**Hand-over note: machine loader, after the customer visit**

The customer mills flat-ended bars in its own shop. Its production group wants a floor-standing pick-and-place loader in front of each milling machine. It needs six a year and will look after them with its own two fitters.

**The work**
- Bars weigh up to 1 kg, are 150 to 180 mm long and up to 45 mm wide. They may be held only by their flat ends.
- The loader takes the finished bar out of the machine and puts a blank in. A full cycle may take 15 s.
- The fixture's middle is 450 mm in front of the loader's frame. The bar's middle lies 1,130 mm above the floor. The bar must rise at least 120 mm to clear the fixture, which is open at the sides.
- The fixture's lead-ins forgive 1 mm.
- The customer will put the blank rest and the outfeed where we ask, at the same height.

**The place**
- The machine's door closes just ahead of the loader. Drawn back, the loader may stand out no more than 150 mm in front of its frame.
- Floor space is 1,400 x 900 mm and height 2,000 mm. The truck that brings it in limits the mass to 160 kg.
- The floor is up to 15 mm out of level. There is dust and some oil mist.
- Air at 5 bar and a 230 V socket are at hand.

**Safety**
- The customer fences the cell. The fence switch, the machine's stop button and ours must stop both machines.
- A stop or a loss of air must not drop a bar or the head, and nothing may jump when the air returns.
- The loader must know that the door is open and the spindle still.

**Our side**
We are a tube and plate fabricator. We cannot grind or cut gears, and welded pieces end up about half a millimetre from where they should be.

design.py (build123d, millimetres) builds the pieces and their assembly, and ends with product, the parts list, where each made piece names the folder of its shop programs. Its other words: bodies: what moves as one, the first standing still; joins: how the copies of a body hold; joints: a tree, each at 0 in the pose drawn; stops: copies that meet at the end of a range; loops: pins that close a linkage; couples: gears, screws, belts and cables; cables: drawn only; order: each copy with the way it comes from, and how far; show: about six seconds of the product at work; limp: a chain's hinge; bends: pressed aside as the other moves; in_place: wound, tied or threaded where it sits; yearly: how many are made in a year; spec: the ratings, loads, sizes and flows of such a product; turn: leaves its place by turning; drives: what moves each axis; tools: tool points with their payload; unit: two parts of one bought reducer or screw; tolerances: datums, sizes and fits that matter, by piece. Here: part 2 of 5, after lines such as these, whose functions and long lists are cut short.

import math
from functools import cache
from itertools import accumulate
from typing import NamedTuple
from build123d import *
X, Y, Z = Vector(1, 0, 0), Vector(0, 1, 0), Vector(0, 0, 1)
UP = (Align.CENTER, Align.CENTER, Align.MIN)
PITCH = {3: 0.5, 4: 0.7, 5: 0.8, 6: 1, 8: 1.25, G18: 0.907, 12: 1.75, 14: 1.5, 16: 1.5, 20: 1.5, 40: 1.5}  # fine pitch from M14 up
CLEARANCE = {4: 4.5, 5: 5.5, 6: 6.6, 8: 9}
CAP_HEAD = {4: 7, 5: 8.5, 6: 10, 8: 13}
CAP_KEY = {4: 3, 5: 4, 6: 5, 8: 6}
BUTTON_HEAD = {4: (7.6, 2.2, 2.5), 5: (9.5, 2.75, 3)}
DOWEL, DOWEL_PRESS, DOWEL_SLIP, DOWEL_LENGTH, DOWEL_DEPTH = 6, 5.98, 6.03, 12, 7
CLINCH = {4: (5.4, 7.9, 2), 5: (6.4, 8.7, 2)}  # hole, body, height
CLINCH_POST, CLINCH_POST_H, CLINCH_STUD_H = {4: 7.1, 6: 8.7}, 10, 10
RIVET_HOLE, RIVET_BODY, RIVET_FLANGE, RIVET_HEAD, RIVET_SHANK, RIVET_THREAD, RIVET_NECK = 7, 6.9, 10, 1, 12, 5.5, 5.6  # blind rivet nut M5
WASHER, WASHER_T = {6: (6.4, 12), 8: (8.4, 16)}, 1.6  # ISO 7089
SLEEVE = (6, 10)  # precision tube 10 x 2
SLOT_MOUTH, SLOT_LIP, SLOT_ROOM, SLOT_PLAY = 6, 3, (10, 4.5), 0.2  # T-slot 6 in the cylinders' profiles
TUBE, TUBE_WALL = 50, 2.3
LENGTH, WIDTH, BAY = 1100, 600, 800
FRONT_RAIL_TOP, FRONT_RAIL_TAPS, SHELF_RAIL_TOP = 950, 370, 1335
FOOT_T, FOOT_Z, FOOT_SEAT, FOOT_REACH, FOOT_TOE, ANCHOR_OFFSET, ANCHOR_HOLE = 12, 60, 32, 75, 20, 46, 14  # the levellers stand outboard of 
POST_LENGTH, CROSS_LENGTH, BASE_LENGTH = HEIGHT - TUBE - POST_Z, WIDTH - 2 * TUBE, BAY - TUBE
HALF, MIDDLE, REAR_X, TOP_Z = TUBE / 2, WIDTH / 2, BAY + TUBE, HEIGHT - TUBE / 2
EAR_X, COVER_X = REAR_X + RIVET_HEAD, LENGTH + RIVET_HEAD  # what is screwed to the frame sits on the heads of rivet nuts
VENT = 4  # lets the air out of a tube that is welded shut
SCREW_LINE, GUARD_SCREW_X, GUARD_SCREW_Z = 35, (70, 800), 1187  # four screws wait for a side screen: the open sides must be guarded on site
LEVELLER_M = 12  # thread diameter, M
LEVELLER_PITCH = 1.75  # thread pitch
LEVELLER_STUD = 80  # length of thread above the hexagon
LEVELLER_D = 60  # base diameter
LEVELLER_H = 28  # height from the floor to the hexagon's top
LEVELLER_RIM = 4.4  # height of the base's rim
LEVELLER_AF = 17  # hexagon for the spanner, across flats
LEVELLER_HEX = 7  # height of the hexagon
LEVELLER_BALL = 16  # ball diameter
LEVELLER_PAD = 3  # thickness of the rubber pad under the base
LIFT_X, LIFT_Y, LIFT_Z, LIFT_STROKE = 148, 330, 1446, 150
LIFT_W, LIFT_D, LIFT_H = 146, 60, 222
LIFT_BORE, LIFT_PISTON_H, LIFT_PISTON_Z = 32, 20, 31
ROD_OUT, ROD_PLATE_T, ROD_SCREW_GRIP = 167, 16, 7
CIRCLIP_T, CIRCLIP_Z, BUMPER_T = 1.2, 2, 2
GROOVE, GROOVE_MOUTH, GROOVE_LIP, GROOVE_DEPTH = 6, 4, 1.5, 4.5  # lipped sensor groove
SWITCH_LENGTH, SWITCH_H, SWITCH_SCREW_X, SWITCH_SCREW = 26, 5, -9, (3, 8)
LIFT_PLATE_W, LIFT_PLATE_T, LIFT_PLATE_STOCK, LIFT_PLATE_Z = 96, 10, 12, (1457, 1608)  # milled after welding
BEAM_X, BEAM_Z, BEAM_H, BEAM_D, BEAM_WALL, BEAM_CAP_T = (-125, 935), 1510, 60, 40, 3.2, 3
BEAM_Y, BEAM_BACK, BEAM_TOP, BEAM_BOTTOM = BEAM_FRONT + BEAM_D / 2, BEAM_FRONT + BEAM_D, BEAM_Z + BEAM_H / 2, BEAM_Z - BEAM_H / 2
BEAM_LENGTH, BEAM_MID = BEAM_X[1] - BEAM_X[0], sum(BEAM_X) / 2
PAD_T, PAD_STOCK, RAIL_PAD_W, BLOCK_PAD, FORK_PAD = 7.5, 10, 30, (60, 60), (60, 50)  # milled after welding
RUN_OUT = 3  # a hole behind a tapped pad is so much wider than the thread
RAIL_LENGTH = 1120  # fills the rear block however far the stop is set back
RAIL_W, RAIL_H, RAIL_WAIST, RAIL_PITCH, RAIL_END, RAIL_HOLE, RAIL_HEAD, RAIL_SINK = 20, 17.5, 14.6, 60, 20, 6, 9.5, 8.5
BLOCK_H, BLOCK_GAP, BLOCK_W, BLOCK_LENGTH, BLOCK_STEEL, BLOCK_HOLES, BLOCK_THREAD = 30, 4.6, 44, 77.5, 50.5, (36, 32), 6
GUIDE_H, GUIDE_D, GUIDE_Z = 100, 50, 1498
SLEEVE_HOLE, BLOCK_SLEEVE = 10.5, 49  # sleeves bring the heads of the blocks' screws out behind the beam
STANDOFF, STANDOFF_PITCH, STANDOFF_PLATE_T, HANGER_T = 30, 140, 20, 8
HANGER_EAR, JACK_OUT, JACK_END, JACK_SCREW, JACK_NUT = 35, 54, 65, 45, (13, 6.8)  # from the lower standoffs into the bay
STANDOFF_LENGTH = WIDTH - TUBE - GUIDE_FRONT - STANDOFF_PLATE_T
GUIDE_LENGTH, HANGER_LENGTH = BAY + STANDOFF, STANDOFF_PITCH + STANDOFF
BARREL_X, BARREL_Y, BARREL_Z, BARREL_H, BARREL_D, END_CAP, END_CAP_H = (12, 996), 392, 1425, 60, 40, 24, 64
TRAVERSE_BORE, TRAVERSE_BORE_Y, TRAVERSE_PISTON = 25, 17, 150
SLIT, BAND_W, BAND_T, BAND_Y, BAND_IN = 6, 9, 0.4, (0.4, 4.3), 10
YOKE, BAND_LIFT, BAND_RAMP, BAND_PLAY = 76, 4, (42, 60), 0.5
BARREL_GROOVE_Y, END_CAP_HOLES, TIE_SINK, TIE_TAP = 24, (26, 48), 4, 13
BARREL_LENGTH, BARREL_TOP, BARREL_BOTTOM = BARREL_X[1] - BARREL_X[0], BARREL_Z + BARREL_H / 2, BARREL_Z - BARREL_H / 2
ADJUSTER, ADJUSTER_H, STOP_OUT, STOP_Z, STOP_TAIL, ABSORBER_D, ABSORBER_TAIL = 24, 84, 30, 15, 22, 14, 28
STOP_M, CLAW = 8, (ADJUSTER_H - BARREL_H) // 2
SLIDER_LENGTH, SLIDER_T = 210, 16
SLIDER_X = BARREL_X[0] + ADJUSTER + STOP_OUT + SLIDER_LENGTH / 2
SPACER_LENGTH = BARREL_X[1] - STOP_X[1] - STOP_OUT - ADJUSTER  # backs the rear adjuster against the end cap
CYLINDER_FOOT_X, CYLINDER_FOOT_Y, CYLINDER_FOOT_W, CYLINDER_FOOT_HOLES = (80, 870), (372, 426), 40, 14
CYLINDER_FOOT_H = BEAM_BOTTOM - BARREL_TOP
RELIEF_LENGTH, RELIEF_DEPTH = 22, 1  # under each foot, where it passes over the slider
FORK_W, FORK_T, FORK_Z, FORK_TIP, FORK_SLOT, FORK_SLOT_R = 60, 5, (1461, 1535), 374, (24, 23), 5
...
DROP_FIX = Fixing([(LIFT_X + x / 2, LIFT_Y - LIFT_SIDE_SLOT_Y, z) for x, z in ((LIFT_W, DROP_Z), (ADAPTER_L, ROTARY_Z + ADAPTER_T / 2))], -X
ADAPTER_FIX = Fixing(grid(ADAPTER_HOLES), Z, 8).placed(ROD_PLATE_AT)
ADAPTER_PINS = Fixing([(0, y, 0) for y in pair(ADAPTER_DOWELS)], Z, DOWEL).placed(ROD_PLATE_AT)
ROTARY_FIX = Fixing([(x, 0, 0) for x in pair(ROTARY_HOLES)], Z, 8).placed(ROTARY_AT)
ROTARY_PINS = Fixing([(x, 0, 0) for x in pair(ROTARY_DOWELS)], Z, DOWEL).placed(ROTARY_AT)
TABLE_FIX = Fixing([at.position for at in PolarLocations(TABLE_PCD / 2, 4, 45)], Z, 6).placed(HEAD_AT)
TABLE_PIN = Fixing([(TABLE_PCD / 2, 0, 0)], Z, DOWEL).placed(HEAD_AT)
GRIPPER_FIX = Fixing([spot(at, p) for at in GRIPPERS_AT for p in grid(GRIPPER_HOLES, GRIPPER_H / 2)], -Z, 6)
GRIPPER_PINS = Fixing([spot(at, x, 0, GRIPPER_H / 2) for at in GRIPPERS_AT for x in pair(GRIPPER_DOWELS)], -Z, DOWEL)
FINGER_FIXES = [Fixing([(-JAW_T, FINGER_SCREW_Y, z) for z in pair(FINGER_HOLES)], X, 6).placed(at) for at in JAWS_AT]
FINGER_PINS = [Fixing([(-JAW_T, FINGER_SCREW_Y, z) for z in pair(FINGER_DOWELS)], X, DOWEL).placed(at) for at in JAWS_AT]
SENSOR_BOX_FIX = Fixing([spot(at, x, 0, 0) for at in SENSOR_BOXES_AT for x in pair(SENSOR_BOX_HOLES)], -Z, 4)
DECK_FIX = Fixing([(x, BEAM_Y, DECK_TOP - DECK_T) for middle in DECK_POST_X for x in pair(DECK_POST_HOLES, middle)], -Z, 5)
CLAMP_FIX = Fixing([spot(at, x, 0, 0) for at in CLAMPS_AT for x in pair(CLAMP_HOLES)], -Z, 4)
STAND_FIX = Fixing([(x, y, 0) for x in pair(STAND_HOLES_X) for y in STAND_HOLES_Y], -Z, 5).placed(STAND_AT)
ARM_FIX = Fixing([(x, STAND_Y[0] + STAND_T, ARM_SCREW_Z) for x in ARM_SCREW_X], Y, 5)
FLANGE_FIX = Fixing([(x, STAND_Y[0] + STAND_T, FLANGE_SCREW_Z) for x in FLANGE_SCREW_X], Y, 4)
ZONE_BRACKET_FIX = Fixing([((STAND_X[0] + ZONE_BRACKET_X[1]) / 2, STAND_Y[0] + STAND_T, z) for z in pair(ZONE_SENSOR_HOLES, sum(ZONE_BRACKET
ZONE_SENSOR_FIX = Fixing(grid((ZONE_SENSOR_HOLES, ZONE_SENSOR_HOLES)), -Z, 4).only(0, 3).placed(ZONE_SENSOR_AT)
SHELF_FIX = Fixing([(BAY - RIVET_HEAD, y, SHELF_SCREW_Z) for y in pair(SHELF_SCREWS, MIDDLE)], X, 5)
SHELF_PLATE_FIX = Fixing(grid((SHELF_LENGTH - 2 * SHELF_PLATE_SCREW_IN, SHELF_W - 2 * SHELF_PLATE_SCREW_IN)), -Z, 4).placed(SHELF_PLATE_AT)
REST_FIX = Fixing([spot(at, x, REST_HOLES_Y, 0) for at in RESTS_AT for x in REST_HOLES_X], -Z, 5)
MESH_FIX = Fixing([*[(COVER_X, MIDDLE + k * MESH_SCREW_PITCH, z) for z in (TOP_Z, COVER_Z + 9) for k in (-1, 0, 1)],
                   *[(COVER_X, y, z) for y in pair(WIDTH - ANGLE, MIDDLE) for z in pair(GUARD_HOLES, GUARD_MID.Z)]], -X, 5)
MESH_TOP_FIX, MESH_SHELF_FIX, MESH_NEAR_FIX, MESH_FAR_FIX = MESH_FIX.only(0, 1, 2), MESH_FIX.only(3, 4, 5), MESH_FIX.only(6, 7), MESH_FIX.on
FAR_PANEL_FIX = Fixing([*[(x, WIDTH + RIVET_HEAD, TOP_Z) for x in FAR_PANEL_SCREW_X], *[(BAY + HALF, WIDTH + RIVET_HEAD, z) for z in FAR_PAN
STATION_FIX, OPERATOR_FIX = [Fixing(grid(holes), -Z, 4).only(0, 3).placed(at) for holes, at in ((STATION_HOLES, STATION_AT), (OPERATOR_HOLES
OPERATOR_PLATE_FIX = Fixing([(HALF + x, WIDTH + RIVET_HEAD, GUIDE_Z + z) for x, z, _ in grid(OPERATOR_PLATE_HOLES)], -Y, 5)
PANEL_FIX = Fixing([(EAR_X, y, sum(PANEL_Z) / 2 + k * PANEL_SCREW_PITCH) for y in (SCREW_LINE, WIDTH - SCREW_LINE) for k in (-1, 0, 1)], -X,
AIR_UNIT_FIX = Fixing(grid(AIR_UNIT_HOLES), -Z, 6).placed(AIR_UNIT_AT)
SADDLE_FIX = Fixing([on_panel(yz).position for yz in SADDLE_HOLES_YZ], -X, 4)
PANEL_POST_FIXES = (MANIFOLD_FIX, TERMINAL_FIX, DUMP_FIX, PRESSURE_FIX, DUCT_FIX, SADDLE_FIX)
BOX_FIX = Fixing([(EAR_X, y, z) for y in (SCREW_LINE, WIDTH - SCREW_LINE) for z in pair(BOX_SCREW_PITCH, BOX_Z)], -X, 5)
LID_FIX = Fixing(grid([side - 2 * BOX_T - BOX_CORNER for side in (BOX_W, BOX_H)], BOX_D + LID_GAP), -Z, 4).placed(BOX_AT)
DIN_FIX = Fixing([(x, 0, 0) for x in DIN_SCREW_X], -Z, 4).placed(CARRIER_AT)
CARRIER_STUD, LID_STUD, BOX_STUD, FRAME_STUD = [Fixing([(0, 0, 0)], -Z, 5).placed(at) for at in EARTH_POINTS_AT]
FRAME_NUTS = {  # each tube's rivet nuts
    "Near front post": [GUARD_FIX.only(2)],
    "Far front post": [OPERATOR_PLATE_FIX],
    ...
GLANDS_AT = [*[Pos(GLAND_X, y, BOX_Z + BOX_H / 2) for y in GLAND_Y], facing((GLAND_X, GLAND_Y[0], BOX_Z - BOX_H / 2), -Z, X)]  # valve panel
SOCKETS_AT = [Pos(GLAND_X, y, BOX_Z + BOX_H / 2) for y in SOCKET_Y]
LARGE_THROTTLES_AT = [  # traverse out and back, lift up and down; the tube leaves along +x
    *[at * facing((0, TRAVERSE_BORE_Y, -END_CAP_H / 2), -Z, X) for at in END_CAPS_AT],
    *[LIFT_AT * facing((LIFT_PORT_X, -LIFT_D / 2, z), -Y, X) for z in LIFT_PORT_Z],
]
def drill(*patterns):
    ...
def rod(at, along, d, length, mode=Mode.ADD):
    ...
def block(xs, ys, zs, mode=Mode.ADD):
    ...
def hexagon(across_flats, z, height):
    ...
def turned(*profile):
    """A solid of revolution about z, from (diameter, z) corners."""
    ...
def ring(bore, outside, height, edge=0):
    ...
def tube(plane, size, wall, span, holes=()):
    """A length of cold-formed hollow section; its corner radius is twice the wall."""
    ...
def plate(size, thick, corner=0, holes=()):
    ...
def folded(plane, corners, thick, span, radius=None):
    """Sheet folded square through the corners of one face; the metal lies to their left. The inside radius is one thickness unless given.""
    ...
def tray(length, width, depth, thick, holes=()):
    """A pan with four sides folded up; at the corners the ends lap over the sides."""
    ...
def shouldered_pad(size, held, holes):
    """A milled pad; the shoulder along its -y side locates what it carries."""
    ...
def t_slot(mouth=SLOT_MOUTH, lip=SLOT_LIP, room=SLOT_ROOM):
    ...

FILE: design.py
def switch_groove():
    return t_slot(GROOVE_MOUTH, GROOVE_LIP, (GROOVE, GROOVE_DEPTH - GROOVE_LIP))


# Welded frame

def vent(at, along, wall=TUBE_WALL):
    return [Bore(Vector(at), along, VENT, wall)]


def nut_holes(host, place):
    return [hole for fix in FRAME_NUTS[host] for hole in fix.on(place).riveted()]


NEAR_FRONT_POST_HOLES = nut_holes("Near front post", NEAR_FRONT_AT)
FAR_FRONT_POST_HOLES = Fixing([(SCREW_LINE, WIDTH - TUBE, GUARD_SCREW_Z)], Y, 5).on(FAR_FRONT_AT).into(TUBE_WALL) + nut_holes("Far front post", FAR_FRONT_AT)
NEAR_REAR_POST_HOLES = nut_holes("Near rear post", NEAR_REAR_AT)
FAR_REAR_POST_HOLES = nut_holes("Far rear post", FAR_REAR_AT)
NEAR_TOP_RAIL_HOLES = nut_holes("Near top rail", NEAR_RAIL_AT)
FAR_TOP_RAIL_HOLES = nut_holes("Far top rail", FAR_RAIL_AT)
REAR_TOP_RAIL_HOLES = nut_holes("Rear top rail", REAR_TOP_AT)
SHELF_RAIL_HOLES = nut_holes("Shelf rail", SHELF_RAIL_AT)
FRONT_RAIL_HOLES = Fixing([(0, y, HALF) for y in pair(FRONT_RAIL_TAPS)], -Z, 5).into(TUBE_WALL)  # spare taps
RAIL_VENT, POST_VENT, TOP_VENT = vent((0, 0, -HALF), Z), vent((HALF, 0, HALF), -X), vent((0, HALF, 0), -Y)
STANDOFF_VENT = vent((0, STANDOFF_LENGTH / 2, -STANDOFF / 2), Z)
FOOT_PLATE_HOLES = [Bore(Vector(-FOOT_REACH, -FOOT_REACH, FOOT_T), -Z, LEVELLER_M, FOOT_T, "tap"),
                    Bore(Vector(-ANCHOR_OFFSET, -ANCHOR_OFFSET, FOOT_T), -Z, ANCHOR_HOLE, FOOT_T)]  # for an M12 floor anchor
STANDOFF_PLATE_HOLES = [Bore(Vector(0, 0, STANDOFF_PLATE_T), -Z, HANGER_FIX.d, STANDOFF_PLATE_T, "tap")]
LEVELLING_HOLE = 10  # wide, to level the guide beam
JACK_BLOCK_HOLES = EAR_FIX.only(0).on(JACK_BLOCKS_AT[0]).through(STANDOFF_PLATE_T, d=LEVELLING_HOLE) + JACK_FIX.only(0).on(JACK_BLOCKS_AT[0]).into(STANDOFF)
STATION_PLATE_HOLES = STATION_FIX.on(STATION_PLATE_AT).into(STATION_PLATE_T)
OPERATOR_PLATE_HOLES = OPERATOR_FIX.on(OPERATOR_PLATE_AT).into(STATION_PLATE_T) + OPERATOR_PLATE_FIX.on(OPERATOR_PLATE_AT).through(STATION_PLATE_T, "drill")


def post(holes):
    return tube(Plane.XY, (TUBE, TUBE), TUBE_WALL, (0, POST_LENGTH), holes + POST_VENT)


def top_rail(length, holes=()):
    """Mitred at both ends; its long side is -y."""
    with BuildPart() as rail:
        add(tube(Plane.YZ, (TUBE, TUBE), TUBE_WALL, pair(length), holes))
        for side in (-1, 1):
            split(bisect_by=Plane((side * (length / 2 - HALF), 0, 0), z_dir=(side, 1, 0)), keep=Keep.BOTTOM)
    return rail.part


def make_near_front_post():
    return post(NEAR_FRONT_POST_HOLES)


def make_far_front_post():
    return post(FAR_FRONT_POST_HOLES)


def make_near_rear_post():
    return post(NEAR_REAR_POST_HOLES)


def make_far_rear_post():
    return post(FAR_REAR_POST_HOLES)


def make_near_top_rail():
    return top_rail(LENGTH, NEAR_TOP_RAIL_HOLES)


def make_far_top_rail():
    return top_rail(LENGTH, FAR_TOP_RAIL_HOLES)


def make_front_top_rail():
    return top_rail(WIDTH, TOP_VENT)


def make_rear_top_rail():
    return top_rail(WIDTH, REAR_TOP_RAIL_HOLES)


@cache
def make_cross_rail():
    return tube(Plane.ZX, (TUBE, TUBE), TUBE_WALL, pair(CROSS_LENGTH), RAIL_VENT)


def make_front_rail():
    return tube(Plane.ZX, (TUBE, TUBE), TUBE_WALL, pair(CROSS_LENGTH), FRONT_RAIL_HOLES)


def make_shelf_rail():
    return tube(Plane.ZX, (TUBE, TUBE), TUBE_WALL, pair(CROSS_LENGTH), SHELF_RAIL_HOLES)


@cache
def make_base_rail():
    return tube(Plane.YZ, (TUBE, TUBE), TUBE_WALL, pair(BASE_LENGTH), RAIL_VENT)


@cache
def make_foot_plate():
    """The post stands at the origin, the leveller out on the diagonal."""
    half = [(-FOOT_SEAT, FOOT_SEAT), (-FOOT_REACH - FOOT_TOE, FOOT_TOE - FOOT_REACH)]
    with BuildPart() as foot:
        with BuildSketch() as outline:
            Polygon((FOOT_SEAT, FOOT_SEAT), *half, (-FOOT_REACH - FOOT_TOE,) * 2, *[(y, x) for x, y in half[::-1]], align=None)
            fillet(outline.vertices(), 8)
        extrude(amount=FOOT_T)
        drill(FOOT_PLATE_HOLES)
    return foot.part


@cache
def make_standoff():
    return tube(Plane.ZX, (STANDOFF, STANDOFF), TUBE_WALL, (0, STANDOFF_LENGTH), STANDOFF_VENT)


@cache
def make_standoff_plate():
    return plate((STANDOFF, STANDOFF), STANDOFF_PLATE_T, holes=STANDOFF_PLATE_HOLES)


@cache
def make_jack_block():
    with BuildPart() as bar:
        block((-STANDOFF / 2, JACK_END), pair(STANDOFF_PLATE_T), pair(STANDOFF))
        drill(JACK_BLOCK_HOLES)
    return bar.part


def make_station_plate():
    return plate((STATION_PLATE, STATION_PLATE), STATION_PLATE_T, 5, STATION_PLATE_HOLES)


def make_operator_plate():
    return plate((OPERATOR_PLATE_X[1] - OPERATOR_PLATE_X[0], STATION_PLATE), STATION_PLATE_T, 5, OPERATOR_PLATE_HOLES)


# Guide beam and the slider's floating coupling

def run_outs(fix, place):
    """Holes in a beam's wall for the taps of a pad; they are drilled before the pad is welded over them."""
    return fix.on(place).into(BEAM_WALL, "plain", fix.d + RUN_OUT)


GUIDE_BEAM_HOLES = [*BLOCK_FIX.shifted(-PAD_T - GUIDE_D).on(GUIDE_AT).into(BEAM_WALL, "plain", SLEEVE_HOLE), *BLOCK_FIX.shifted(-PAD_T).on(GUIDE_AT).through(BEAM_WALL)]
GUIDE_RUN_OUTS = run_outs(FORK_FIX.shifted(PAD_T), GUIDE_AT)
HANGER_HOLES = HANGER_FIX.only(0).on(HANGERS_AT[0]).through(HANGER_T, "drill", LEVELLING_HOLE) + EAR_FIX.only(0).on(HANGERS_AT[0]).into(HANGER_T)
BLOCK_PAD_HOLES = Fixing(grid(BLOCK_HOLES), -Z, BLOCK_FIX.d).through(PAD_T)
FORK_PAD_HOLES = FORK_FIX.on(FORK_PAD_AT).into(PAD_T)
COUPLING_FORK_HOLES = FORK_FIX.on(FORK_AT).through(FORK_T)
COUPLING_BLOCK_H = COUPLING_H - 0.2
COUPLING_BLOCK_HOLES = [Bore(Vector(), Z, COUPLING_D, COUPLING_BLOCK_H, "ream")]


def make_guide_beam():
    return tube(Plane.YZ, (GUIDE_D, GUIDE_H), BEAM_WALL, pair(GUIDE_LENGTH), GUIDE_BEAM_HOLES + GUIDE_RUN_OUTS)


@cache
def make_hanger():
    """Turned over, it fits the other end."""
    with BuildPart() as hanger:
        with BuildSketch() as outline:
            Rectangle(STANDOFF, HANGER_LENGTH)
            with Locations((HANGER_EAR / 2, -STANDOFF_PITCH / 2)):
                Rectangle(STANDOFF + HANGER_EAR, STANDOFF)
            fillet(outline.vertices(), 2)
        extrude(amount=HANGER_T)
        drill(HANGER_HOLES)
    return hanger.part


@cache
def make_block_pad():
    return shouldered_pad(BLOCK_PAD, BLOCK_W, BLOCK_PAD_HOLES)


@cache
def make_block_sleeve():
    return ring(*SLEEVE, BLOCK_SLEEVE)


def make_fork_pad():
    return plate(FORK_PAD, PAD_T, holes=FORK_PAD_HOLES)


def coupling_fork(allowance):
    """The open slot passes thrust only; it is cut narrow by the allowance, and milled to size after bending."""
    tip = FORK_TIP - FORK_AT.position.Y
    with BuildPart() as fork:
        add(folded(Plane.YZ, [(tip, 0), (0, 0), (0, FORK_Z[1] - FORK_Z[0])], FORK_T, pair(FORK_W)))
        with BuildSketch():
            with Locations((0, tip)):
                RectangleRounded(FORK_SLOT[0] - 2 * allowance, 2 * (FORK_SLOT[1] - allowance), FORK_SLOT_R - allowance)
        extrude(amount=FORK_T, mode=Mode.SUBTRACT)
        drill(COUPLING_FORK_HOLES)
    return fork.part


def make_coupling_fork():
    return coupling_fork(0)


def make_coupling_bush():
    return ring(CLEARANCE[COUPLING_FIX.d], COUPLING_D - COUPLING_PLAY, COUPLING_H, EDGE_BREAK)


def make_coupling_block():
    """Swivels on the bush, so that its flats bear fully in the fork."""
    return plate((FORK_SLOT[0] - COUPLING_PLAY, COUPLING_W), COUPLING_BLOCK_H, COUPLING_R, COUPLING_BLOCK_HOLES)


# Sliding beam

SLIDING_BEAM_HOLES = run_outs(RAIL_FIX.shifted(PAD_T), BEAM_AT)[:-1] + run_outs(SENSOR_BOX_FIX.only(0, 1).shifted(SENSOR_PAD_T), BEAM_AT)
BEAM_VENT = vent((0, 0, -BEAM_H / 2), Z, BEAM_WALL)
SENSOR_PAD_HOLES = SENSOR_BOX_FIX.only(0, 1).shifted(-SENSOR_PAD_T).on(SENSOR_BOXES_AT[0]).into(SENSOR_PAD_T)
DECK_POST_BORES = DECK_FIX.only(0, 1).on(DECK_POSTS_AT[0]).riveted()
RAIL_PAD_HOLES = RAIL_FIX.on(RAIL_PAD_AT).into(PAD_T)
LIFT_PLATE_HOLES = LIFT_FIX.on(LIFT_PLATE_AT).into(LIFT_PLATE_T) + LIFT_PINS.on(LIFT_PLATE_AT).into(LIFT_PLATE_T, "ream", DOWEL_PRESS)
CYLINDER_FOOT_BORES = Fixing(BARREL_FIX.points[:2], Z, 6).on(CYLINDER_FEET_AT[0]).into(BEAM_WALL, "plain")
CYLINDER_FOOT_LENGTH = CYLINDER_FOOT_Y[1] - CYLINDER_FOOT_Y[0]


def make_sliding_beam():
    return tube(Plane.YZ, (BEAM_D, BEAM_H), BEAM_WALL, pair(BEAM_LENGTH - 2 * BEAM_CAP_T), SLIDING_BEAM_HOLES + BEAM_VENT)


@cache
def make_beam_cap():
    return plate((BEAM_D - 2, BEAM_H - 2), BEAM_CAP_T, 2 * BEAM_WALL - 1)


def make_rail_pad():
    return shouldered_pad((RAIL_LENGTH, RAIL_PAD_W), RAIL_W, RAIL_PAD_HOLES)


def lift_plate(thick, holes=()):
    return plate((LIFT_PLATE_W, LIFT_PLATE_Z[1] - LIFT_PLATE_Z[0]), thick, 5, holes)


def make_lift_plate():
    return lift_plate(LIFT_PLATE_T, LIFT_PLATE_HOLES)


@cache
def make_cylinder_foot():
    with BuildPart() as foot:
        add(tube(Plane.ZX, (CYLINDER_FOOT_H, CYLINDER_FOOT_W), BEAM_WALL, (0, CYLINDER_FOOT_LENGTH), CYLINDER_FOOT_BORES))
        block(pair(CYLINDER_FOOT_W), (0, RELIEF_LENGTH), (-CYLINDER_FOOT_H / 2, RELIEF_DEPTH - CYLINDER_FOOT_H / 2), Mode.SUBTRACT)
    return foot.part


def make_sensor_pad():
    return plate((SENSOR_BOX[0], BEAM_D - 4 * BEAM_WALL), SENSOR_PAD_T, 3, SENSOR_PAD_HOLES)


@cache
def make_deck_post():
    """The lines on the beam run through it."""
    return tube(Plane.YZ, (DECK_POST, DECK_POST), TUBE_WALL, pair(DECK_POST_LENGTH), DECK_POST_BORES)


# Head

ROTARY_ADAPTER_HOLES = [*ADAPTER_FIX.on(ROTARY_AT).sunk(ADAPTER_T, ADAPTER_T - ADAPTER_SINK), *ADAPTER_PINS.on(ROTARY_AT).through(ADAPTER_T, "ream", DOWEL_PRESS),
                        *ROTARY_FIX.on(ROTARY_AT).into(ADAPTER_T), *ROTARY_PINS.on(ROTARY_AT).into(ADAPTER_T, "ream", DOWEL_PRESS)]
ADAPTER_END_TAP = DROP_FIX.only(1).on(ROTARY_AT).into(10)
ADAPTER_END_CORE = DROP_FIX.only(1).on(ROTARY_AT).into(13, "plain", DROP_FIX.d - PITCH[DROP_FIX.d])
HEAD_PLATE_HOLES = [Bore(Vector(0, 0, HEAD_PLATE_T), -Z, SPIGOT_D, HEAD_PLATE_T, "ream"),
                    *[h for fix in (TABLE_FIX, GRIPPER_FIX) for h in fix.on(HEAD_PLATE_AT).through(HEAD_PLATE_T)],
                    *[h for fix in (TABLE_PIN, GRIPPER_PINS) for h in fix.on(HEAD_PLATE_AT).through(HEAD_PLATE_T, "ream", DOWEL_PRESS)],
                    *Fixing([spot(HEAD_EDGE_AT, 0, -TIE_HOLE_IN, along) for along in HEAD_TIES], -Z, TIE_HOLE).on(HEAD_PLATE_AT).into(HEAD_PLATE_T, "plain"),
                    *SENSOR_BOX_FIX.only(2, 3).on(HEAD_PLATE_AT).into(HEAD_PLATE_T)]
FINGER_SIZE = (FINGER_Y[1] - FINGER_Y[0], JAW_H)
FINGER_BORES = [*FINGER_FIXES[0].on(FINGERS_AT[0]).through(FINGER_T), *FINGER_PINS[0].on(FINGERS_AT[0]).through(FINGER_T, "ream", DOWEL_PRESS),
                *Fixing([(sum(FINGER_Y) / 2 - y, z, FINGER_T) for y in FINGER_TOOL_Y for z in pair(FINGER_HOLES)], -Z, 5).into(FINGER_T)]  # for tooling shaped to the part


def make_rotary_adapter():
    return plate((ADAPTER_L, ADAPTER_W), ADAPTER_T, ADAPTER_R, ROTARY_ADAPTER_HOLES + ADAPTER_END_TAP + ADAPTER_END_CORE)


def make_head_plate():
    with BuildPart() as head:
        with BuildSketch() as outline:
            Polygon(*HEAD_PLATE_HALF, *[(-v, -u) for u, v in HEAD_PLATE_HALF[::-1]], align=None)
            fillet(outline.vertices(), HEAD_PLATE_R)
        extrude(amount=HEAD_PLATE_T)
        drill(HEAD_PLATE_HOLES)
    return head.part


@cache
def make_finger():
    return plate(FINGER_SIZE, FINGER_T, FINGER_R, FINGER_BORES)


@cache
def make_finger_pad():
    return plate(GRIP_PAD, GRIP_PAD_T, FINGER_R)


# Hose deck and hose stand

DECK_NUT_FIX = CLAMP_FIX.only(0, 1).shifted(CHAIN_CHEEK)
HOSE_DECK_HOLES = [*DECK_FIX.on(DECK_AT).through(DECK_T, d=WIDE_HOLE), *DECK_NUT_FIX.on(DECK_AT).clinched(DECK_T),
                   *Fixing([(DECK_HOLE_XZ[0], BEAM_Y - DECK_W / 2, DECK_HOLE_XZ[1])], Y, DECK_HOLE).on(DECK_AT).into(DECK_T, "plain")]
CLAMP_GROOVES = [(ys, d - CLAMP_SQUEEZE) for ys, d in (((CLAMP_WEB / 2, REAR_LANES[-1] + AIR_LARGE / 2), AIR_LARGE), ((-CLAMP_WEB / 2 - TRUNK, -CLAMP_WEB / 2), TRUNK),
                                                      ((FRONT_LANES[-1] - AIR_SMALL / 2, -CLAMP_WEB / 2), AIR_SMALL))]
HOSE_CLAMP_HOLES = CLAMP_FIX.only(0, 1).on(CLAMPS_AT[0]).through(CLAMP_H, "drill")
HOSE_STAND_HOLES = [*STAND_FIX.on(STAND_AT).through(STAND_T, "drill"), *ARM_FIX.on(STAND_AT).through(STAND_T), *ZONE_BRACKET_FIX.on(STAND_AT).into(STAND_T),
                    *Fixing([(STAND_TAP_XZ[0], STAND_Y[0], STAND_TAP_XZ[1])], Y, 4).on(STAND_AT).into(STAND_T)]
HOSE_ARM_HOLES = [h for fix in (ARM_FIX, FLANGE_FIX, CLAMP_FIX.only(2, 3).shifted(CHAIN_CHEEK)) for h in fix.on(ARM_AT).into(STAND_T)]
SENSOR_BRACKET_HOLES = ZONE_BRACKET_FIX.on(ZONE_BRACKET_AT).through(ZONE_BRACKET_T) + ZONE_SENSOR_FIX.on(ZONE_BRACKET_AT).into(ZONE_BRACKET_T)


def make_hose_deck():
    with BuildPart() as deck:
        add(folded(Plane.YZ, [(DECK_W / 2, -DECK_H), (DECK_W / 2, 0), (-DECK_W / 2, 0), (-DECK_W / 2, -DECK_H)], DECK_T, pair(DECK_X[1] - DECK_X[0])))
        drill(HOSE_DECK_HOLES)
    return deck.part


@cache
def make_stand_spacer():
    return ring(CLEARANCE[STAND_FIX.d], SPACER_D, STAND_SPACER_H, EDGE_BREAK)


@cache
def make_drop_post():
    return ring(*SLEEVE, DROP_POST)


@cache
def make_hose_clamp():
    """Screwed down solid on the chain's end bracket, it squeezes each line a little."""
    with BuildPart() as clamp:
        block(pair(CLAMP_T), pair(CLAMP_W), (0, CLAMP_H))
        for ys, depth in CLAMP_GROOVES:
            block(pair(CLAMP_T), ys, (0, depth), Mode.SUBTRACT)
        drill(HOSE_CLAMP_HOLES)
    return clamp.part


def make_hose_stand():
    with BuildPart() as stand:
        add(folded(Plane.YZ, [(0, STAND_Z[1] - STAND_Z[0]), (0, 0), (STAND_Y[1] - STAND_Y[0], 0)], STAND_T, pair(STAND_X[1] - STAND_X[0])))
        with BuildSketch(Plane.XZ):
            with Locations((0, STAND_SLOT_Z - STAND_Z[0])):
                RectangleRounded(*STAND_SLOT, STAND_T)
        extrude(amount=-STAND_T, mode=Mode.SUBTRACT)
        drill(HOSE_STAND_HOLES)
    return stand.part

def make_hose_arm():
    width, lug, finger = ARM_X[1] - ARM_X[0], [z - ARM_TOP for z in ARM_LUG_Z], pair(ARM_FINGER, STAND_CLAMP_X - ARM_X[0])
    with BuildPart() as arm:
        add(folded(Plane.YZ, [(ARM_STRIP, 0), (0, 0), (0, -ARM_FLANGE)], STAND_T, (finger[0], width)))  # angle beside the chain
        block((0, width), (0, STAND_T), (lug[0], -ARM_FLANGE))  # leg
        block((width, ARM_LUG_X - ARM_X[0]), (0, STAND_T), lug)  # lug behind the stand
        block(finger, (ARM_STRIP, BEAM_Y + DECK_W / 2 - ARM_AT.position.Y), (-STAND_T, 0))  # finger under the clamp
        drill(HOSE_ARM_HOLES)
    return arm.part


def make_sensor_bracket():
    with BuildPart() as bracket:
        add(folded(Plane.XY, [(0, ZONE_BRACKET_LIP), (0, 0), (ZONE_BRACKET_X[1] - ZONE_BRACKET_X[0], 0)], ZONE_BRACKET_T, pair(ZONE_BRACKET_Z[1] - ZONE_BRACKET_Z[0])))
        drill(SENSOR_BRACKET_HOLES)
    return bracket.part


# Shelf

SHELF_TOP_FIXES = (SHELF_PLATE_FIX, REST_FIX.shifted(SHELF_PLATE_T), STAND_FIX.shifted(STAND_SPACER_H + SHELF_PLATE_T))
SHELF_NUT_FIXES = (*SHELF_TOP_FIXES[1:], MESH_SHELF_FIX)
SHELF_HOLES = [h for fix in (SHELF_PLATE_FIX, *SHELF_NUT_FIXES) for h in fix.on(SHELF_AT).clinched(SHELF_T)]
SHELF_PLATE_HOLES = [h for fix in SHELF_TOP_FIXES for h in fix.on(SHELF_PLATE_AT).through(SHELF_PLATE_T)]
SHELF_HANGER_HOLES = SHELF_FIX.on(SHELF_HANGER_AT).through(STRIP_T, d=WIDE_HOLE)
REST_HOLES = REST_FIX.only(0, 1).on(RESTS_AT[0]).through(REST_T)


def make_shelf():
    return tray(SHELF_LENGTH, SHELF_W, SHELF_H, SHELF_T, SHELF_HOLES)


def make_shelf_plate():
    return plate((SHELF_LENGTH - 2 * SHELF_PLATE_IN, SHELF_W - 2 * SHELF_PLATE_IN), SHELF_PLATE_T, 3, SHELF_PLATE_HOLES)


def make_shelf_hanger():
    return plate(SHELF_HANGER, STRIP_T, 2, SHELF_HANGER_HOLES)


def make_harness_lug():
    return plate(LUG, STRIP_T, 3)


def shelf_bracket(wing, radius):
    """An upright face with a foot and, at its left end, a wing, both folded back."""
    low, start = REST_EAR[0][1], radius + 3 * REST_T
    with BuildPart() as bracket:
        add(folded(Plane.XY, [(0, wing), (0, 0), (REST_LENGTH, 0)], REST_T, (low, REST_H), radius))
        add(folded(Plane.YZ, [(0, low), (0, 0), (REST_FOOT, 0)], REST_T, (start, REST_LENGTH)))
        drill(REST_HOLES)
    return bracket.part


def make_eared_bracket():
    with BuildPart() as bracket:
        add(shelf_bracket(REST_EAR[0][0], REST_T))
        with BuildSketch(Plane.YZ):
            Polygon(*REST_EAR[1:], align=None)
            with Locations(REST_EAR_HOLE[:2]):
                Circle(REST_EAR_HOLE[2] / 2, mode=Mode.SUBTRACT)
        extrude(amount=REST_T)
    return bracket.part


def make_corner_bracket():
    return shelf_bracket(REST_WING, REST_CORNER_R)


# Guards

GUARD_UPRIGHT_HOLES = MESH_NEAR_FIX.on(GUARD_UPRIGHTS_AT[1]).clinched(ANGLE_T)
REAR_MESH_HOLES = MESH_FIX.on(REAR_MESH_AT).through(MESH_T, d=WIDE_HOLE)
FAR_PANEL_HOLES = [*FAR_PANEL_FIX.on(FAR_PANEL_AT).through(FAR_PANEL_T, d=WIDE_HOLE), *MESH_FAR_FIX.on(FAR_PANEL_AT).clinched(FAR_PANEL_T)]


def guard_angle(length, holes=()):
    with BuildPart() as angle:
        with BuildSketch(Plane.YZ):
            Rectangle(ANGLE, ANGLE_T, align=Align.MIN)
            Rectangle(ANGLE_T, ANGLE, align=Align.MIN)
        extrude(amount=length / 2, both=True)
        for side in (-1, 1):
            split(bisect_by=Plane((side * length / 2, 0, 0), z_dir=(side, 0, 1)), keep=Keep.BOTTOM)
        drill(holes)
    return angle.part


@cache
def make_guard_bar():
    return guard_angle(GUARD_W)


@cache
def make_guard_upright():
    return guard_angle(GUARD_H, GUARD_UPRIGHT_HOLES)


def mesh(size, holes=()):
    """Staggered diamond openings in a plain border; flat, not expanded"""
    (a, b), (dx, dy) = [v / 2 for v in MESH_OPENING], [v / 2 for v in MESH_PITCH]
    columns, rows = int((size[0] / 2 - MESH_BORDER - a) // dx), int((size[1] / 2 - MESH_BORDER - b) // dy)
    centres = [(i * dx, j * dy) for j in range(-rows, rows + 1) for i in range(-columns, columns + 1) if (i + j) % 2 == 0]
    openings = [Wire.make_polygon([(x - a, y), (x, y + b), (x + a, y), (x, y - b)]) for x, y in centres]
    openings += [Wire.make_circle(h.d / 2, Plane((h.at.X, h.at.Y, 0))) for h in holes]
    with BuildPart() as sheet:
        extrude(Face(Wire.make_rect(*size), openings), amount=MESH_T, dir=Z, clean=False)
    return sheet.part


def make_side_mesh():
    return mesh(SIDE_MESH)


def make_rear_mesh():
    return mesh(REAR_MESH, REAR_MESH_HOLES)


@cache
def make_guard_tab():
    with BuildPart() as tab:
        with BuildSketch():
            with Locations((TAB[1] / 2 - TAB_HOLE, 0)):
                RectangleRounded(TAB[1], TAB[0], 3)
            Circle(WIDE_HOLE / 2, mode=Mode.SUBTRACT)
        extrude(amount=STRIP_T)
    return tab.part


def make_far_panel():
    """Its rear edge is folded in under the top rail, and carries the rear mesh."""
    front, under_rail = FAR_PANEL_X - COVER_X, GUARD_Z[1] - COVER_Z
    with BuildPart() as panel:
        add(folded(Plane.XY, [(0, -FAR_PANEL_RETURN), (0, 0), (front, 0)], FAR_PANEL_T, (0, under_rail)))
        block((front, -4 * FAR_PANEL_T), (-FAR_PANEL_T, 0), (under_rail, REAR_MESH[1]))
        drill(FAR_PANEL_HOLES)
    return panel.part


# Valve panel and control box

VALVE_PANEL_HOLES = [*PANEL_FIX.on(PANEL_AT).through(PANEL_T, d=WIDE_HOLE),
                     *[h for fix in (*PANEL_POST_FIXES, AIR_UNIT_FIX) for h in fix.shifted(CLINCH_POST_H).on(PANEL_AT).through(PANEL_T, "drill", CLINCH_POST[fix.d])]]
SADDLE_REACH = SADDLE_TIE_XY[0] + TIE_WEB / 2 - SADDLE_AT.position.X
HARNESS_SADDLE_HOLES = [*SADDLE_FIX.on(SADDLE_AT).through(STRIP_T), Bore(Vector(SADDLE_REACH - TIE_HOLE_IN, SADDLE_TIE_XY[1] - SADDLE_AT.position.Y), -Z, TIE_HOLE, STRIP_T)]
CONTROL_BOX_HOLES = [*BOX_FIX.on(BOX_AT).through(BOX_T, d=WIDE_HOLE), *BOX_STUD.on(BOX_AT).into(BOX_T, "drill"),
                     *[h for at in GLANDS_AT + SOCKETS_AT for h in Fixing([(0, 0, 0)], -Z, GLAND_HOLE).placed(at).on(BOX_AT).into(BOX_T, "plain")]]
BOX_LID_HOLES = [*LID_FIX.on(LID_AT).through(BOX_T, d=5.5), *LID_STUD.on(LID_AT).into(BOX_T, "drill")]
RAIL_CARRIER_HOLES = DIN_FIX.on(CARRIER_AT).clinched(CARRIER_T) + CARRIER_STUD.on(CARRIER_AT).into(CARRIER_T, "drill")


def make_valve_panel():
    deep, side = EAR_X - PANEL_X, PANEL_W / 2
    with BuildPart() as panel:
        add(folded(Plane.XY, [(deep, side + PANEL_EAR), (deep, side), (0, side), (0, -side), (deep, -side), (deep, -side - PANEL_EAR)], PANEL_T, pair(PANEL_Z[1] - PANEL_Z[0])))
        with BuildSketch(Plane.YZ):
            with Locations((WINDOW_Y - MIDDLE, WINDOW_Z - PANEL_AT.position.Z)):
                RectangleRounded(WINDOW, WINDOW, WINDOW_R)
        extrude(amount=PANEL_T, mode=Mode.SUBTRACT)
        drill(VALVE_PANEL_HOLES)
    return panel.part


def make_harness_saddle():
    with BuildPart() as saddle:
        add(folded(Plane.XZ, [(SADDLE_REACH, 0), (0, 0), (0, SADDLE_Z[0] - SADDLE_Z[1])], STRIP_T, pair(SADDLE_Y[1] - SADDLE_Y[0])))
        drill(HARNESS_SADDLE_HOLES)
    return saddle.part


def make_control_box():
    """Back, top and floor; the two sides are welded in all along their edges."""
    with BuildPart() as box:
        add(folded(Plane.YZ, [(-BOX_H / 2, BOX_D), (-BOX_H / 2, 0), (BOX_H / 2, 0), (BOX_H / 2, BOX_D)], BOX_T, pair(BOX_W)))
        drill(CONTROL_BOX_HOLES)
    return box.part


@cache
def make_box_side():
    with BuildPart() as side:
        with BuildSketch() as outline:
            Rectangle(BOX_H - 2 * BOX_T, BOX_D - BOX_T, align=(Align.CENTER, Align.MIN))
            fillet(outline.vertices().group_by(Axis.Y)[0], BOX_T)
        extrude(amount=BOX_T)
    return side.part


BOX_CORNER_HOLES = [Bore(Vector(0, 0, BOX_CORNER_T), -Z, LID_FIX.d, BOX_CORNER_T, "tap")]


@cache
def make_box_corner():
    return plate((BOX_CORNER, BOX_CORNER), BOX_CORNER_T, 2, BOX_CORNER_HOLES)


def make_box_lid():
    over = 2 * (BOX_T + LID_PLAY)
    return tray(BOX_W + over, BOX_H + over, LID_LIP, BOX_T, BOX_LID_HOLES)


def make_lid_gasket():
    over = 2 * (LID_PLAY - BOX_T)
    with BuildPart() as gasket:
        with BuildSketch():
            RectangleRounded(BOX_W + over, BOX_H + over, 2)
            Rectangle(BOX_W + over - 2 * GASKET_W, BOX_H + over - 2 * GASKET_W, mode=Mode.SUBTRACT)
            with Locations([(p.X, p.Y) for p in LID_FIX.on(LID_AT).points]):
                Rectangle(BOX_CORNER, BOX_CORNER, mode=Mode.SUBTRACT)
        extrude(amount=GASKET_T)
    return gasket.part


def make_rail_carrier():
    side, low = CARRIER_W / 2, CARRIER_T - CARRIER_H
    with BuildPart() as carrier:
        add(folded(Plane.YZ, [(side + CARRIER_FLANGE, low), (side, low), (side, 0), (-side, 0), (-side, low), (-side - CARRIER_FLANGE, low)], CARRIER_T, pair(CARRIER_LENGTH)))
        drill(RAIL_CARRIER_HOLES)
    return carrier.part


# Standard parts

@cache
def make_cap_screw(d, length):
    head = CAP_HEAD[d]
    with BuildPart() as screw:
        add(turned((0, -length), (d - 1, -length), (d, 0.5 - length), (d, 0), (head, 0), (head, 0.9 * d), (0.9 * head, d), (0, d)))
        add(hexagon(CAP_KEY[d], 0.45 * d, d), mode=Mode.SUBTRACT)
    return screw.part


@cache
def make_button_screw(d, length):
    head, high, key = BUTTON_HEAD[d]
    with BuildPart() as screw:
        with BuildSketch(Plane.XZ):
            with BuildLine():
                Polyline((0.4 * d, high), (0, high), (0, -length), (d / 2 - 0.5, -length), (d / 2, 0.5 - length), (d / 2, 0), (head / 2, 0), (head / 2, 0.15 * high))
                RadiusArc((head / 2, 0.15 * high), (0.4 * d, high), -0.6 * head)
            make_face()
        revolve(axis=Axis.Z)
        add(hexagon(key, 0.4 * high, high), mode=Mode.SUBTRACT)
    return screw.part


@cache
def make_set_screw(d, length):
    with BuildPart() as screw:
        add(turned((0, -length), (d - 1.2, -length), (d, 0.6 - length), (d, 0), (0, 0)))
        add(hexagon(d / 2, -0.6 * d, d), mode=Mode.SUBTRACT)
    return screw.part


@cache
def make_dowel():
    with BuildPart() as pin:
        Cylinder(DOWEL / 2, DOWEL_LENGTH, align=UP)
        chamfer(pin.edges().filter_by(GeomType.CIRCLE), DOWEL / 10)
    return pin.part


@cache
def make_nut(d, across_flats, height):
    corner = across_flats / math.cos(math.radians(30))
    with BuildPart() as nut:
        add(hexagon(across_flats, 0, height))
        add(turned((d, 0), (across_flats - 0.2, 0), (corner + 0.2, height / 10), (corner + 0.2, 0.9 * height), (across_flats - 0.2, height), (d, height)), mode=Mode.INTERSECT)
    return nut.part


@cache
def make_clinch_nut(d):
    hole, body, high = CLINCH[d]
    return turned((d, -0.9), (hole, -0.9), (hole, 0), (body, 0), (body, high), (d, high))


@cache
def make_clinch_post(d):
    return ring(d, CLINCH_POST[d], CLINCH_POST_H)


@cache
def make_clinch_stud():
    return turned((0, 0), (5, 0), (5, CLINCH_STUD_H - 0.6), (3.8, CLINCH_STUD_H), (0, CLINCH_STUD_H))


@cache
def make_rivet_nut():
    """Drawn as sold: the collar that folds out behind the wall is left off"""
    neck = RIVET_THREAD - RIVET_SHANK
    with BuildPart() as nut:
        add(turned((RIVET_NECK, RIVET_HEAD), (RIVET_FLANGE, RIVET_HEAD), (RIVET_FLANGE, 0), (RIVET_BODY, 0), (RIVET_BODY, 0.4 - RIVET_SHANK),
                   (RIVET_BODY - 0.8, -RIVET_SHANK), (5, -RIVET_SHANK), (5, neck), (RIVET_NECK, neck)))
        with Locations((0, 0, -RIVET_SHANK)), PolarLocations(RIVET_BODY / 2, 24):  # straight knurl
            Box(0.3, 0.4, RIVET_SHANK - 0.6, align=UP, mode=Mode.SUBTRACT)
    return nut.part


@cache
def make_hex_screw(d, length, across_flats, height):
    with BuildPart() as screw:
        add(make_nut(d, across_flats, height))
        add(turned((0, -length), (d - 1, -length), (d, 0.5 - length), (d, height), (0, height)))
    return screw.part


HAMMER_NUT_Z = (SLOT_PLAY - SLOT_LIP - SLOT_ROOM[1], -SLOT_LIP / 3)


@cache
def make_hammer_nut():
    """Drops into a T-slot that runs along x, and a quarter turn sets it under the lips; z = 0 is the slot's mouth."""
    with BuildPart() as nut:
        for across, top in ((SLOT_ROOM[0], -SLOT_LIP), (SLOT_MOUTH, HAMMER_NUT_Z[1])):
            with BuildSketch(Plane.XY.offset(HAMMER_NUT_Z[0])) as outline:
                Rectangle(SLOT_MOUTH - SLOT_PLAY, across - SLOT_PLAY)
                fillet(outline.vertices().filter_by(lambda v: v.X * v.Y > 0), SLOT_MOUTH / 2 - SLOT_PLAY)
            extrude(amount=top - HAMMER_NUT_Z[0])
        Hole(BARREL_FIX.d / 2)
    return nut.part


def make_bond_stud():
    flange, high = BOND_FLANGE
    return turned((0, 0), (flange, 0), (flange, high), (4.5, high), (4.5, 2), (5, 2), (5, BOND_STUD - 0.5), (4, BOND_STUD), (0, BOND_STUD))


@cache
def make_washer(d):
    return ring(*WASHER[d], WASHER_T)


@cache
def make_leveller_stud():
    ball = LEVELLER_PAD + 3 + LEVELLER_BALL / 2 - LEVELLER_H
    with BuildPart() as stud:
        Cylinder(LEVELLER_M / 2, LEVELLER_STUD, align=(Align.CENTER, Align.CENTER, Align.MIN))
        chamfer(stud.edges().sort_by(Axis.Z)[-1], LEVELLER_PITCH * 0.6)
        with BuildSketch():
            RegularPolygon(LEVELLER_AF / 2, 6, major_radius=False)
        extrude(amount=-LEVELLER_HEX)
        with Locations((0, 0, ball)):
            Sphere(LEVELLER_BALL / 2)
            Cylinder(LEVELLER_BALL * 0.29, -LEVELLER_HEX - ball, align=(Align.CENTER, Align.CENTER, Align.MIN))
    return stud.part


@cache
def make_leveller_base():
    floor = -LEVELLER_H
    ball = floor + LEVELLER_PAD + 3 + LEVELLER_BALL / 2
    top = ball + LEVELLER_BALL * 0.24  # the socket closes over the ball and holds it
    with BuildPart() as base:
        with BuildSketch(Plane.XZ):
            with BuildLine():
                Polyline((0, floor + LEVELLER_PAD), (LEVELLER_D / 2, floor + LEVELLER_PAD), (LEVELLER_D / 2, floor + LEVELLER_PAD + LEVELLER_RIM), (LEVELLER_BALL * 0.85, top - LEVELLER_BALL * 0.2), (LEVELLER_BALL * 0.72, top), (0, top), close=True)
            make_face()
        revolve(axis=Axis.Z)
        fillet(base.edges().filter_by(GeomType.CIRCLE).group_by(SortBy.RADIUS)[-1].sort_by(Axis.Z)[-1], LEVELLER_RIM * 0.4)
        with Locations((0, 0, ball)):
            Sphere(LEVELLER_BALL / 2 + 0.1, mode=Mode.SUBTRACT)
    return base.part


@cache
def make_leveller_pad():
    with BuildPart() as pad:
        rod((0, 0, -LEVELLER_H), Z, LEVELLER_D - 2, LEVELLER_PAD)
    return pad.part


BLOCK_TAPS = BLOCK_FIX.only(0, 1, 2, 3).on(BLOCKS_AT[0]).into(BLOCK_THREAD)


def rail_bar(length, play=0):
    w, n, h = RAIL_W / 2 + play, RAIL_WAIST / 2 + play, RAIL_H
    with BuildPart() as bar:
        with BuildSketch(Plane.YZ):
            Polygon((0, 0), (w, 0), (w, h * 0.45), (n, h * 0.58), (n, h * 0.68), (w, h * 0.8), (w, h * 0.95 + play), (w - h * 0.05, h + play), (0, h + play), align=None)
            mirror(about=Plane.YZ)
        extrude(amount=length / 2, both=True)
    return bar.part


def make_profile_rail():
    with BuildPart() as rail:
        add(rail_bar(RAIL_LENGTH))
        with Locations(RAIL_FIX.on(RAIL_AT).seats(RAIL_H)):
            CounterBoreHole(RAIL_HOLE / 2, RAIL_HEAD / 2, RAIL_SINK, RAIL_H)
    return rail.part


@cache
def make_rail_block():
    with BuildPart() as carriage:
        block(pair(BLOCK_STEEL), pair(BLOCK_W), (BLOCK_GAP, BLOCK_H))
        chamfer(carriage.edges().filter_by(Axis.X).group_by(Axis.Z)[-1], 0.6)
        block(pair(BLOCK_LENGTH), pair(BLOCK_W - 1.4), (BLOCK_GAP, BLOCK_H - 1.3))  # end caps with wipers
        add(rail_bar(BLOCK_LENGTH, 0.15), mode=Mode.SUBTRACT)
        drill(BLOCK_TAPS)
    return carriage.part


def dowel_seats(holes):
    """A round seat and a short slot for a pair of dowels."""
    first, second = holes
    rod(first.at, first.along, DOWEL_SLIP, DOWEL_DEPTH, Mode.SUBTRACT)
    with BuildSketch(Plane(second.at, x_dir=second.at - first.at, z_dir=second.along)) as slot:
        SlotOverall(DOWEL + 1, DOWEL_SLIP)
    extrude(slot.sketch, amount=DOWEL_DEPTH, mode=Mode.SUBTRACT)


def ports(throttles, place, size):
    """The tapped ports under these throttles, in the piece at that place."""
    return [h for at in throttles for h in Fixing([(0, 0, 0)], -Z, size[0]).placed(at).on(place).into(size[1] + 1)]


# Rodless cylinder; x runs along the barrel, y = 0 is its slit face

END_CAP_PORT = ports(LARGE_THROTTLES_AT[:1], END_CAPS_AT[0], LARGE_THROTTLE) + PORT_PLUG_FIXES[0].on(END_CAPS_AT[0]).into(END_CAP)
BARREL_TAPS = [h for fix in END_CAP_FIXES for h in fix.on(BARREL_AT).into(TIE_TAP)]
ADJUSTER_TAPS = [*[Bore(Vector(-ADJUSTER / 2, -ADJUSTER / 2, z), X, d, ADJUSTER, "tap") for z, d in ((STOP_Z, STOP_M), (-STOP_Z, ABSORBER_D))],
                 *[h for fix in ADJUSTER_FIXES for h in fix.only(0).on(ADJUSTERS_AT[0]).into(CLAW)]]
SLIDER_TAP = COUPLING_FIX.on(SLIDER_AT).into(16)
SEAL_W, SEAL_DEPTH, SEAL_SQUEEZE, SEAL_ROOM = 3.6, 2.5, 0.4, 0.3  # seals are drawn free, into what they press on
BANDS_AT = [Pos(0, y, 0) * Rot(X=turn) for y, turn in zip(BAND_Y, (180, 0))]
TRAVERSE_SEAL_X = pair(TRAVERSE_PISTON - 12, -SEAL_W / 2)


def make_traverse_barrel():
    """It hangs by the T-slot in its top; the sensors enter their groove by a notch in the middle."""
    with BuildPart() as barrel:
        with BuildSketch(Plane.YZ):
            RectangleRounded(BARREL_D, BARREL_H, 1.5, align=(Align.MIN, Align.CENTER))
            Rectangle(TRAVERSE_BORE_Y, SLIT, align=(Align.MIN, Align.CENTER), mode=Mode.SUBTRACT)
            Rectangle(2 * BAND_Y[0] + BAND_T, BAND_W, mode=Mode.SUBTRACT)  # seat of the dust band
            with Locations((TRAVERSE_BORE_Y, 0)):
                Circle(TRAVERSE_BORE / 2, mode=Mode.SUBTRACT)
                Rectangle(TRAVERSE_BORE_Y - BAND_Y[1] + BAND_T / 2, BAND_W, align=(Align.MAX, Align.CENTER), mode=Mode.SUBTRACT)  # seat of the sealing band
            with Locations((BARREL_GROOVE_Y, -BARREL_H / 2)):
                add(switch_groove(), mode=Mode.SUBTRACT)
            with Locations(Pos(BARREL_GROOVE_Y, BARREL_H / 2) * Rot(Z=180)):
                add(t_slot(), mode=Mode.SUBTRACT)
            for side in (-1, 1):
                with Locations((0, side * (BARREL_H / 2 - 8))):  # slider track
                    Rectangle(4, 3, mode=Mode.SUBTRACT)
                with Locations((14, side * (BARREL_H / 2 - 11))):  # lightening channel
                    Circle(4, mode=Mode.SUBTRACT)
        extrude(amount=BARREL_LENGTH / 2, both=True)
        block(pair(SWITCH_LENGTH + 2), pair(GROOVE, BARREL_GROOVE_Y), pair(2 * GROOVE_LIP, -BARREL_H / 2), Mode.SUBTRACT)
        drill(BARREL_TAPS)
    return barrel.part


@cache
def make_traverse_end_cap():
    with BuildPart() as cap:
        block(pair(END_CAP), (0, BARREL_D), pair(END_CAP_H))
        fillet(cap.edges().filter_by(Axis.X), 3)
        drill(END_CAP_PORT)
        rod((0, TRAVERSE_BORE_Y, 0), -Z, 3.5, END_CAP_H / 2, Mode.SUBTRACT)
        for side in (-1, 1):
            for y in BAND_Y:  # the bands are pinned in these slots
                block((side * END_CAP / 2, side * (END_CAP / 2 - BAND_IN)), pair(BAND_T, y), pair(BAND_W), Mode.SUBTRACT)
        drill(*[fix.on(at).sunk(END_CAP, END_CAP - TIE_SINK) for fix, at in zip(END_CAP_FIXES, END_CAPS_AT)])  # one cap fits either end
    return cap.part


def band(ends, play=0):
    """A steel strip, threaded through a ramped channel that lifts it off the slit and over the yoke wherever the slider stands."""
    way = [(ends[0], 0), (-BAND_RAMP[1], 0), (-BAND_RAMP[0], BAND_LIFT), (BAND_RAMP[0], BAND_LIFT), (BAND_RAMP[1], 0), (ends[1], 0)]
    with BuildPart() as strip:
        with BuildSketch():
            Polygon(*[(x, y - side * (BAND_T / 2 + play)) for side in (1, -1) for x, y in way[::side]], align=None)
        extrude(amount=BAND_W / 2 + play, both=True)
    return strip.part


@cache
def make_sealing_band():
    return band(pair(BARREL_LENGTH + 2 * BAND_IN, sum(BARREL_X) / 2 - SLIDER_X))


def make_traverse_slider():
    with BuildPart() as slider:
        block(pair(SLIDER_LENGTH), (-SLIDER_T, -0.1), pair(BARREL_H))
        chamfer(slider.edges().filter_by(Axis.Z).group_by(Axis.Y)[0], 2)
        for x in pair(SLIDER_LENGTH - 30):  # seams of the wiper covers
            block(pair(1, x), (-SLIDER_T, 1 - SLIDER_T), pair(BARREL_H), Mode.SUBTRACT)
        block(pair(SLIDER_LENGTH - 50), (-SLIDER_T, 2 - SLIDER_T), pair(14), Mode.SUBTRACT)
        block(pair(YOKE), (-1, TRAVERSE_BORE_Y), pair(SLIT - 0.2))  # yoke
        rod((-TRAVERSE_PISTON / 2, TRAVERSE_BORE_Y, 0), X, TRAVERSE_BORE - 0.1, TRAVERSE_PISTON)  # piston
        with Locations(BANDS_AT):
            add(band(pair(2 * BAND_RAMP[1] + 4), BAND_PLAY), mode=Mode.SUBTRACT)
        with Locations([facing((x, TRAVERSE_BORE_Y, 0), X, Y) for x in TRAVERSE_SEAL_X]):
            add(ring(TRAVERSE_BORE - 2 * SEAL_DEPTH, TRAVERSE_BORE, SEAL_W), mode=Mode.SUBTRACT)
        drill(SLIDER_TAP)
    return slider.part


def seal(bore, outside):
    with BuildPart() as rubber:
        with BuildSketch(Plane.XZ):
            with Locations(((bore + outside) / 4, SEAL_W / 2)):
                RectangleRounded((outside - bore) / 2, SEAL_W - 2 * SEAL_ROOM, 1.2)
        revolve(axis=Axis.Z)
    return rubber.part


@cache
def make_piston_seal(bore):
    return seal(bore - 2 * SEAL_DEPTH, bore + 2 * SEAL_SQUEEZE)


def claw_block(holes, reach=0):
    """A block before the barrel, with claws over its edges; they reach on towards -x."""
    with BuildPart() as claws:
        block((-ADJUSTER / 2 - reach, ADJUSTER / 2), pair(ADJUSTER), pair(ADJUSTER_H))
        chamfer(claws.edges().filter_by(Axis.X), 3)
        block((-ADJUSTER / 2 - reach, ADJUSTER / 2), pair(ADJUSTER), pair(BARREL_H), Mode.SUBTRACT)
        block(pair(ADJUSTER), (-ADJUSTER, 0), pair(END_CAP_H))
        drill(holes)
    return claws.part


@cache
def make_stroke_adjuster():
    return claw_block(ADJUSTER_TAPS)


def make_adjuster_spacer():
    """The stop bolt's and the absorber's tails pass through it."""
    return claw_block([*[hole._replace(d=hole.d + 2) for hole in ADJUSTER_TAPS[:2]], *ADJUSTER_TAPS[2:]], SPACER_LENGTH - ADJUSTER)


@cache
def make_stop_bolt():
    """An M8 socket set screw with its lock nut; the tip is at z = 0."""
    length = STOP_OUT + ADJUSTER + STOP_TAIL
    with BuildPart() as screw:
        Cylinder(STOP_M / 2, length, align=UP)
        chamfer(screw.edges().filter_by(GeomType.CIRCLE), 0.6)
        add(hexagon(13, STOP_OUT - 5, 5))
        add(hexagon(4, length - 4, 4), mode=Mode.SUBTRACT)
    return screw.part


ABSORBER_LENGTH, ABSORBER_KNOB, ABSORBER_SPIGOT = STOP_OUT + ADJUSTER + ABSORBER_TAIL, 14, 9


@cache
def make_shock_absorber():
    """M14 x 1.5; its plunger is drawn pressed in"""
    tail = ABSORBER_LENGTH + ABSORBER_SPIGOT
    with BuildPart() as absorber:
        add(turned((0, 0), (12, 0), (12, 6), (5, 6), (5, 8), (ABSORBER_D, 8), (ABSORBER_D, ABSORBER_LENGTH), (ABSORBER_SPIGOT, ABSORBER_LENGTH), (ABSORBER_SPIGOT, tail), (0, tail)))
        add(hexagon(19, STOP_OUT - 6, 6))
    return absorber.part


@cache
def make_absorber_cap():
    with BuildPart() as cap:
        Cylinder(ABSORBER_D / 2, ABSORBER_KNOB, align=UP)
        fillet(cap.edges().sort_by(Axis.Z)[-1], 3)
        rod((0, 0, 0), Z, ABSORBER_SPIGOT, ABSORBER_SPIGOT + 1, Mode.SUBTRACT)
    return cap.part


# Guided cylinder; z = 0 is the body's lower end

LIFT_PORTS = ports(LARGE_THROTTLES_AT[2:], LIFT_AT, LARGE_THROTTLE)
ROD_PLATE_TAPS = ADAPTER_FIX.on(ROD_PLATE_AT).into(ROD_PLATE_T)
ROD_TAP = [Bore(Vector(), Z, ROD_FIX.d, 16, "tap")]
ROD_COVER_Z = (CIRCLIP_Z + CIRCLIP_T, LIFT_PISTON_Z - BUMPER_T)
HEAD_COVER_Z = (LIFT_PISTON_Z + LIFT_PISTON_H + LIFT_STROKE + BUMPER_T, LIFT_H - CIRCLIP_Z - CIRCLIP_T)
LIFT_SEAL_Z, LIFT_MAGNET_Z, LIFT_MAGNET = 12, 3, (22, LIFT_BORE - 1, 5)
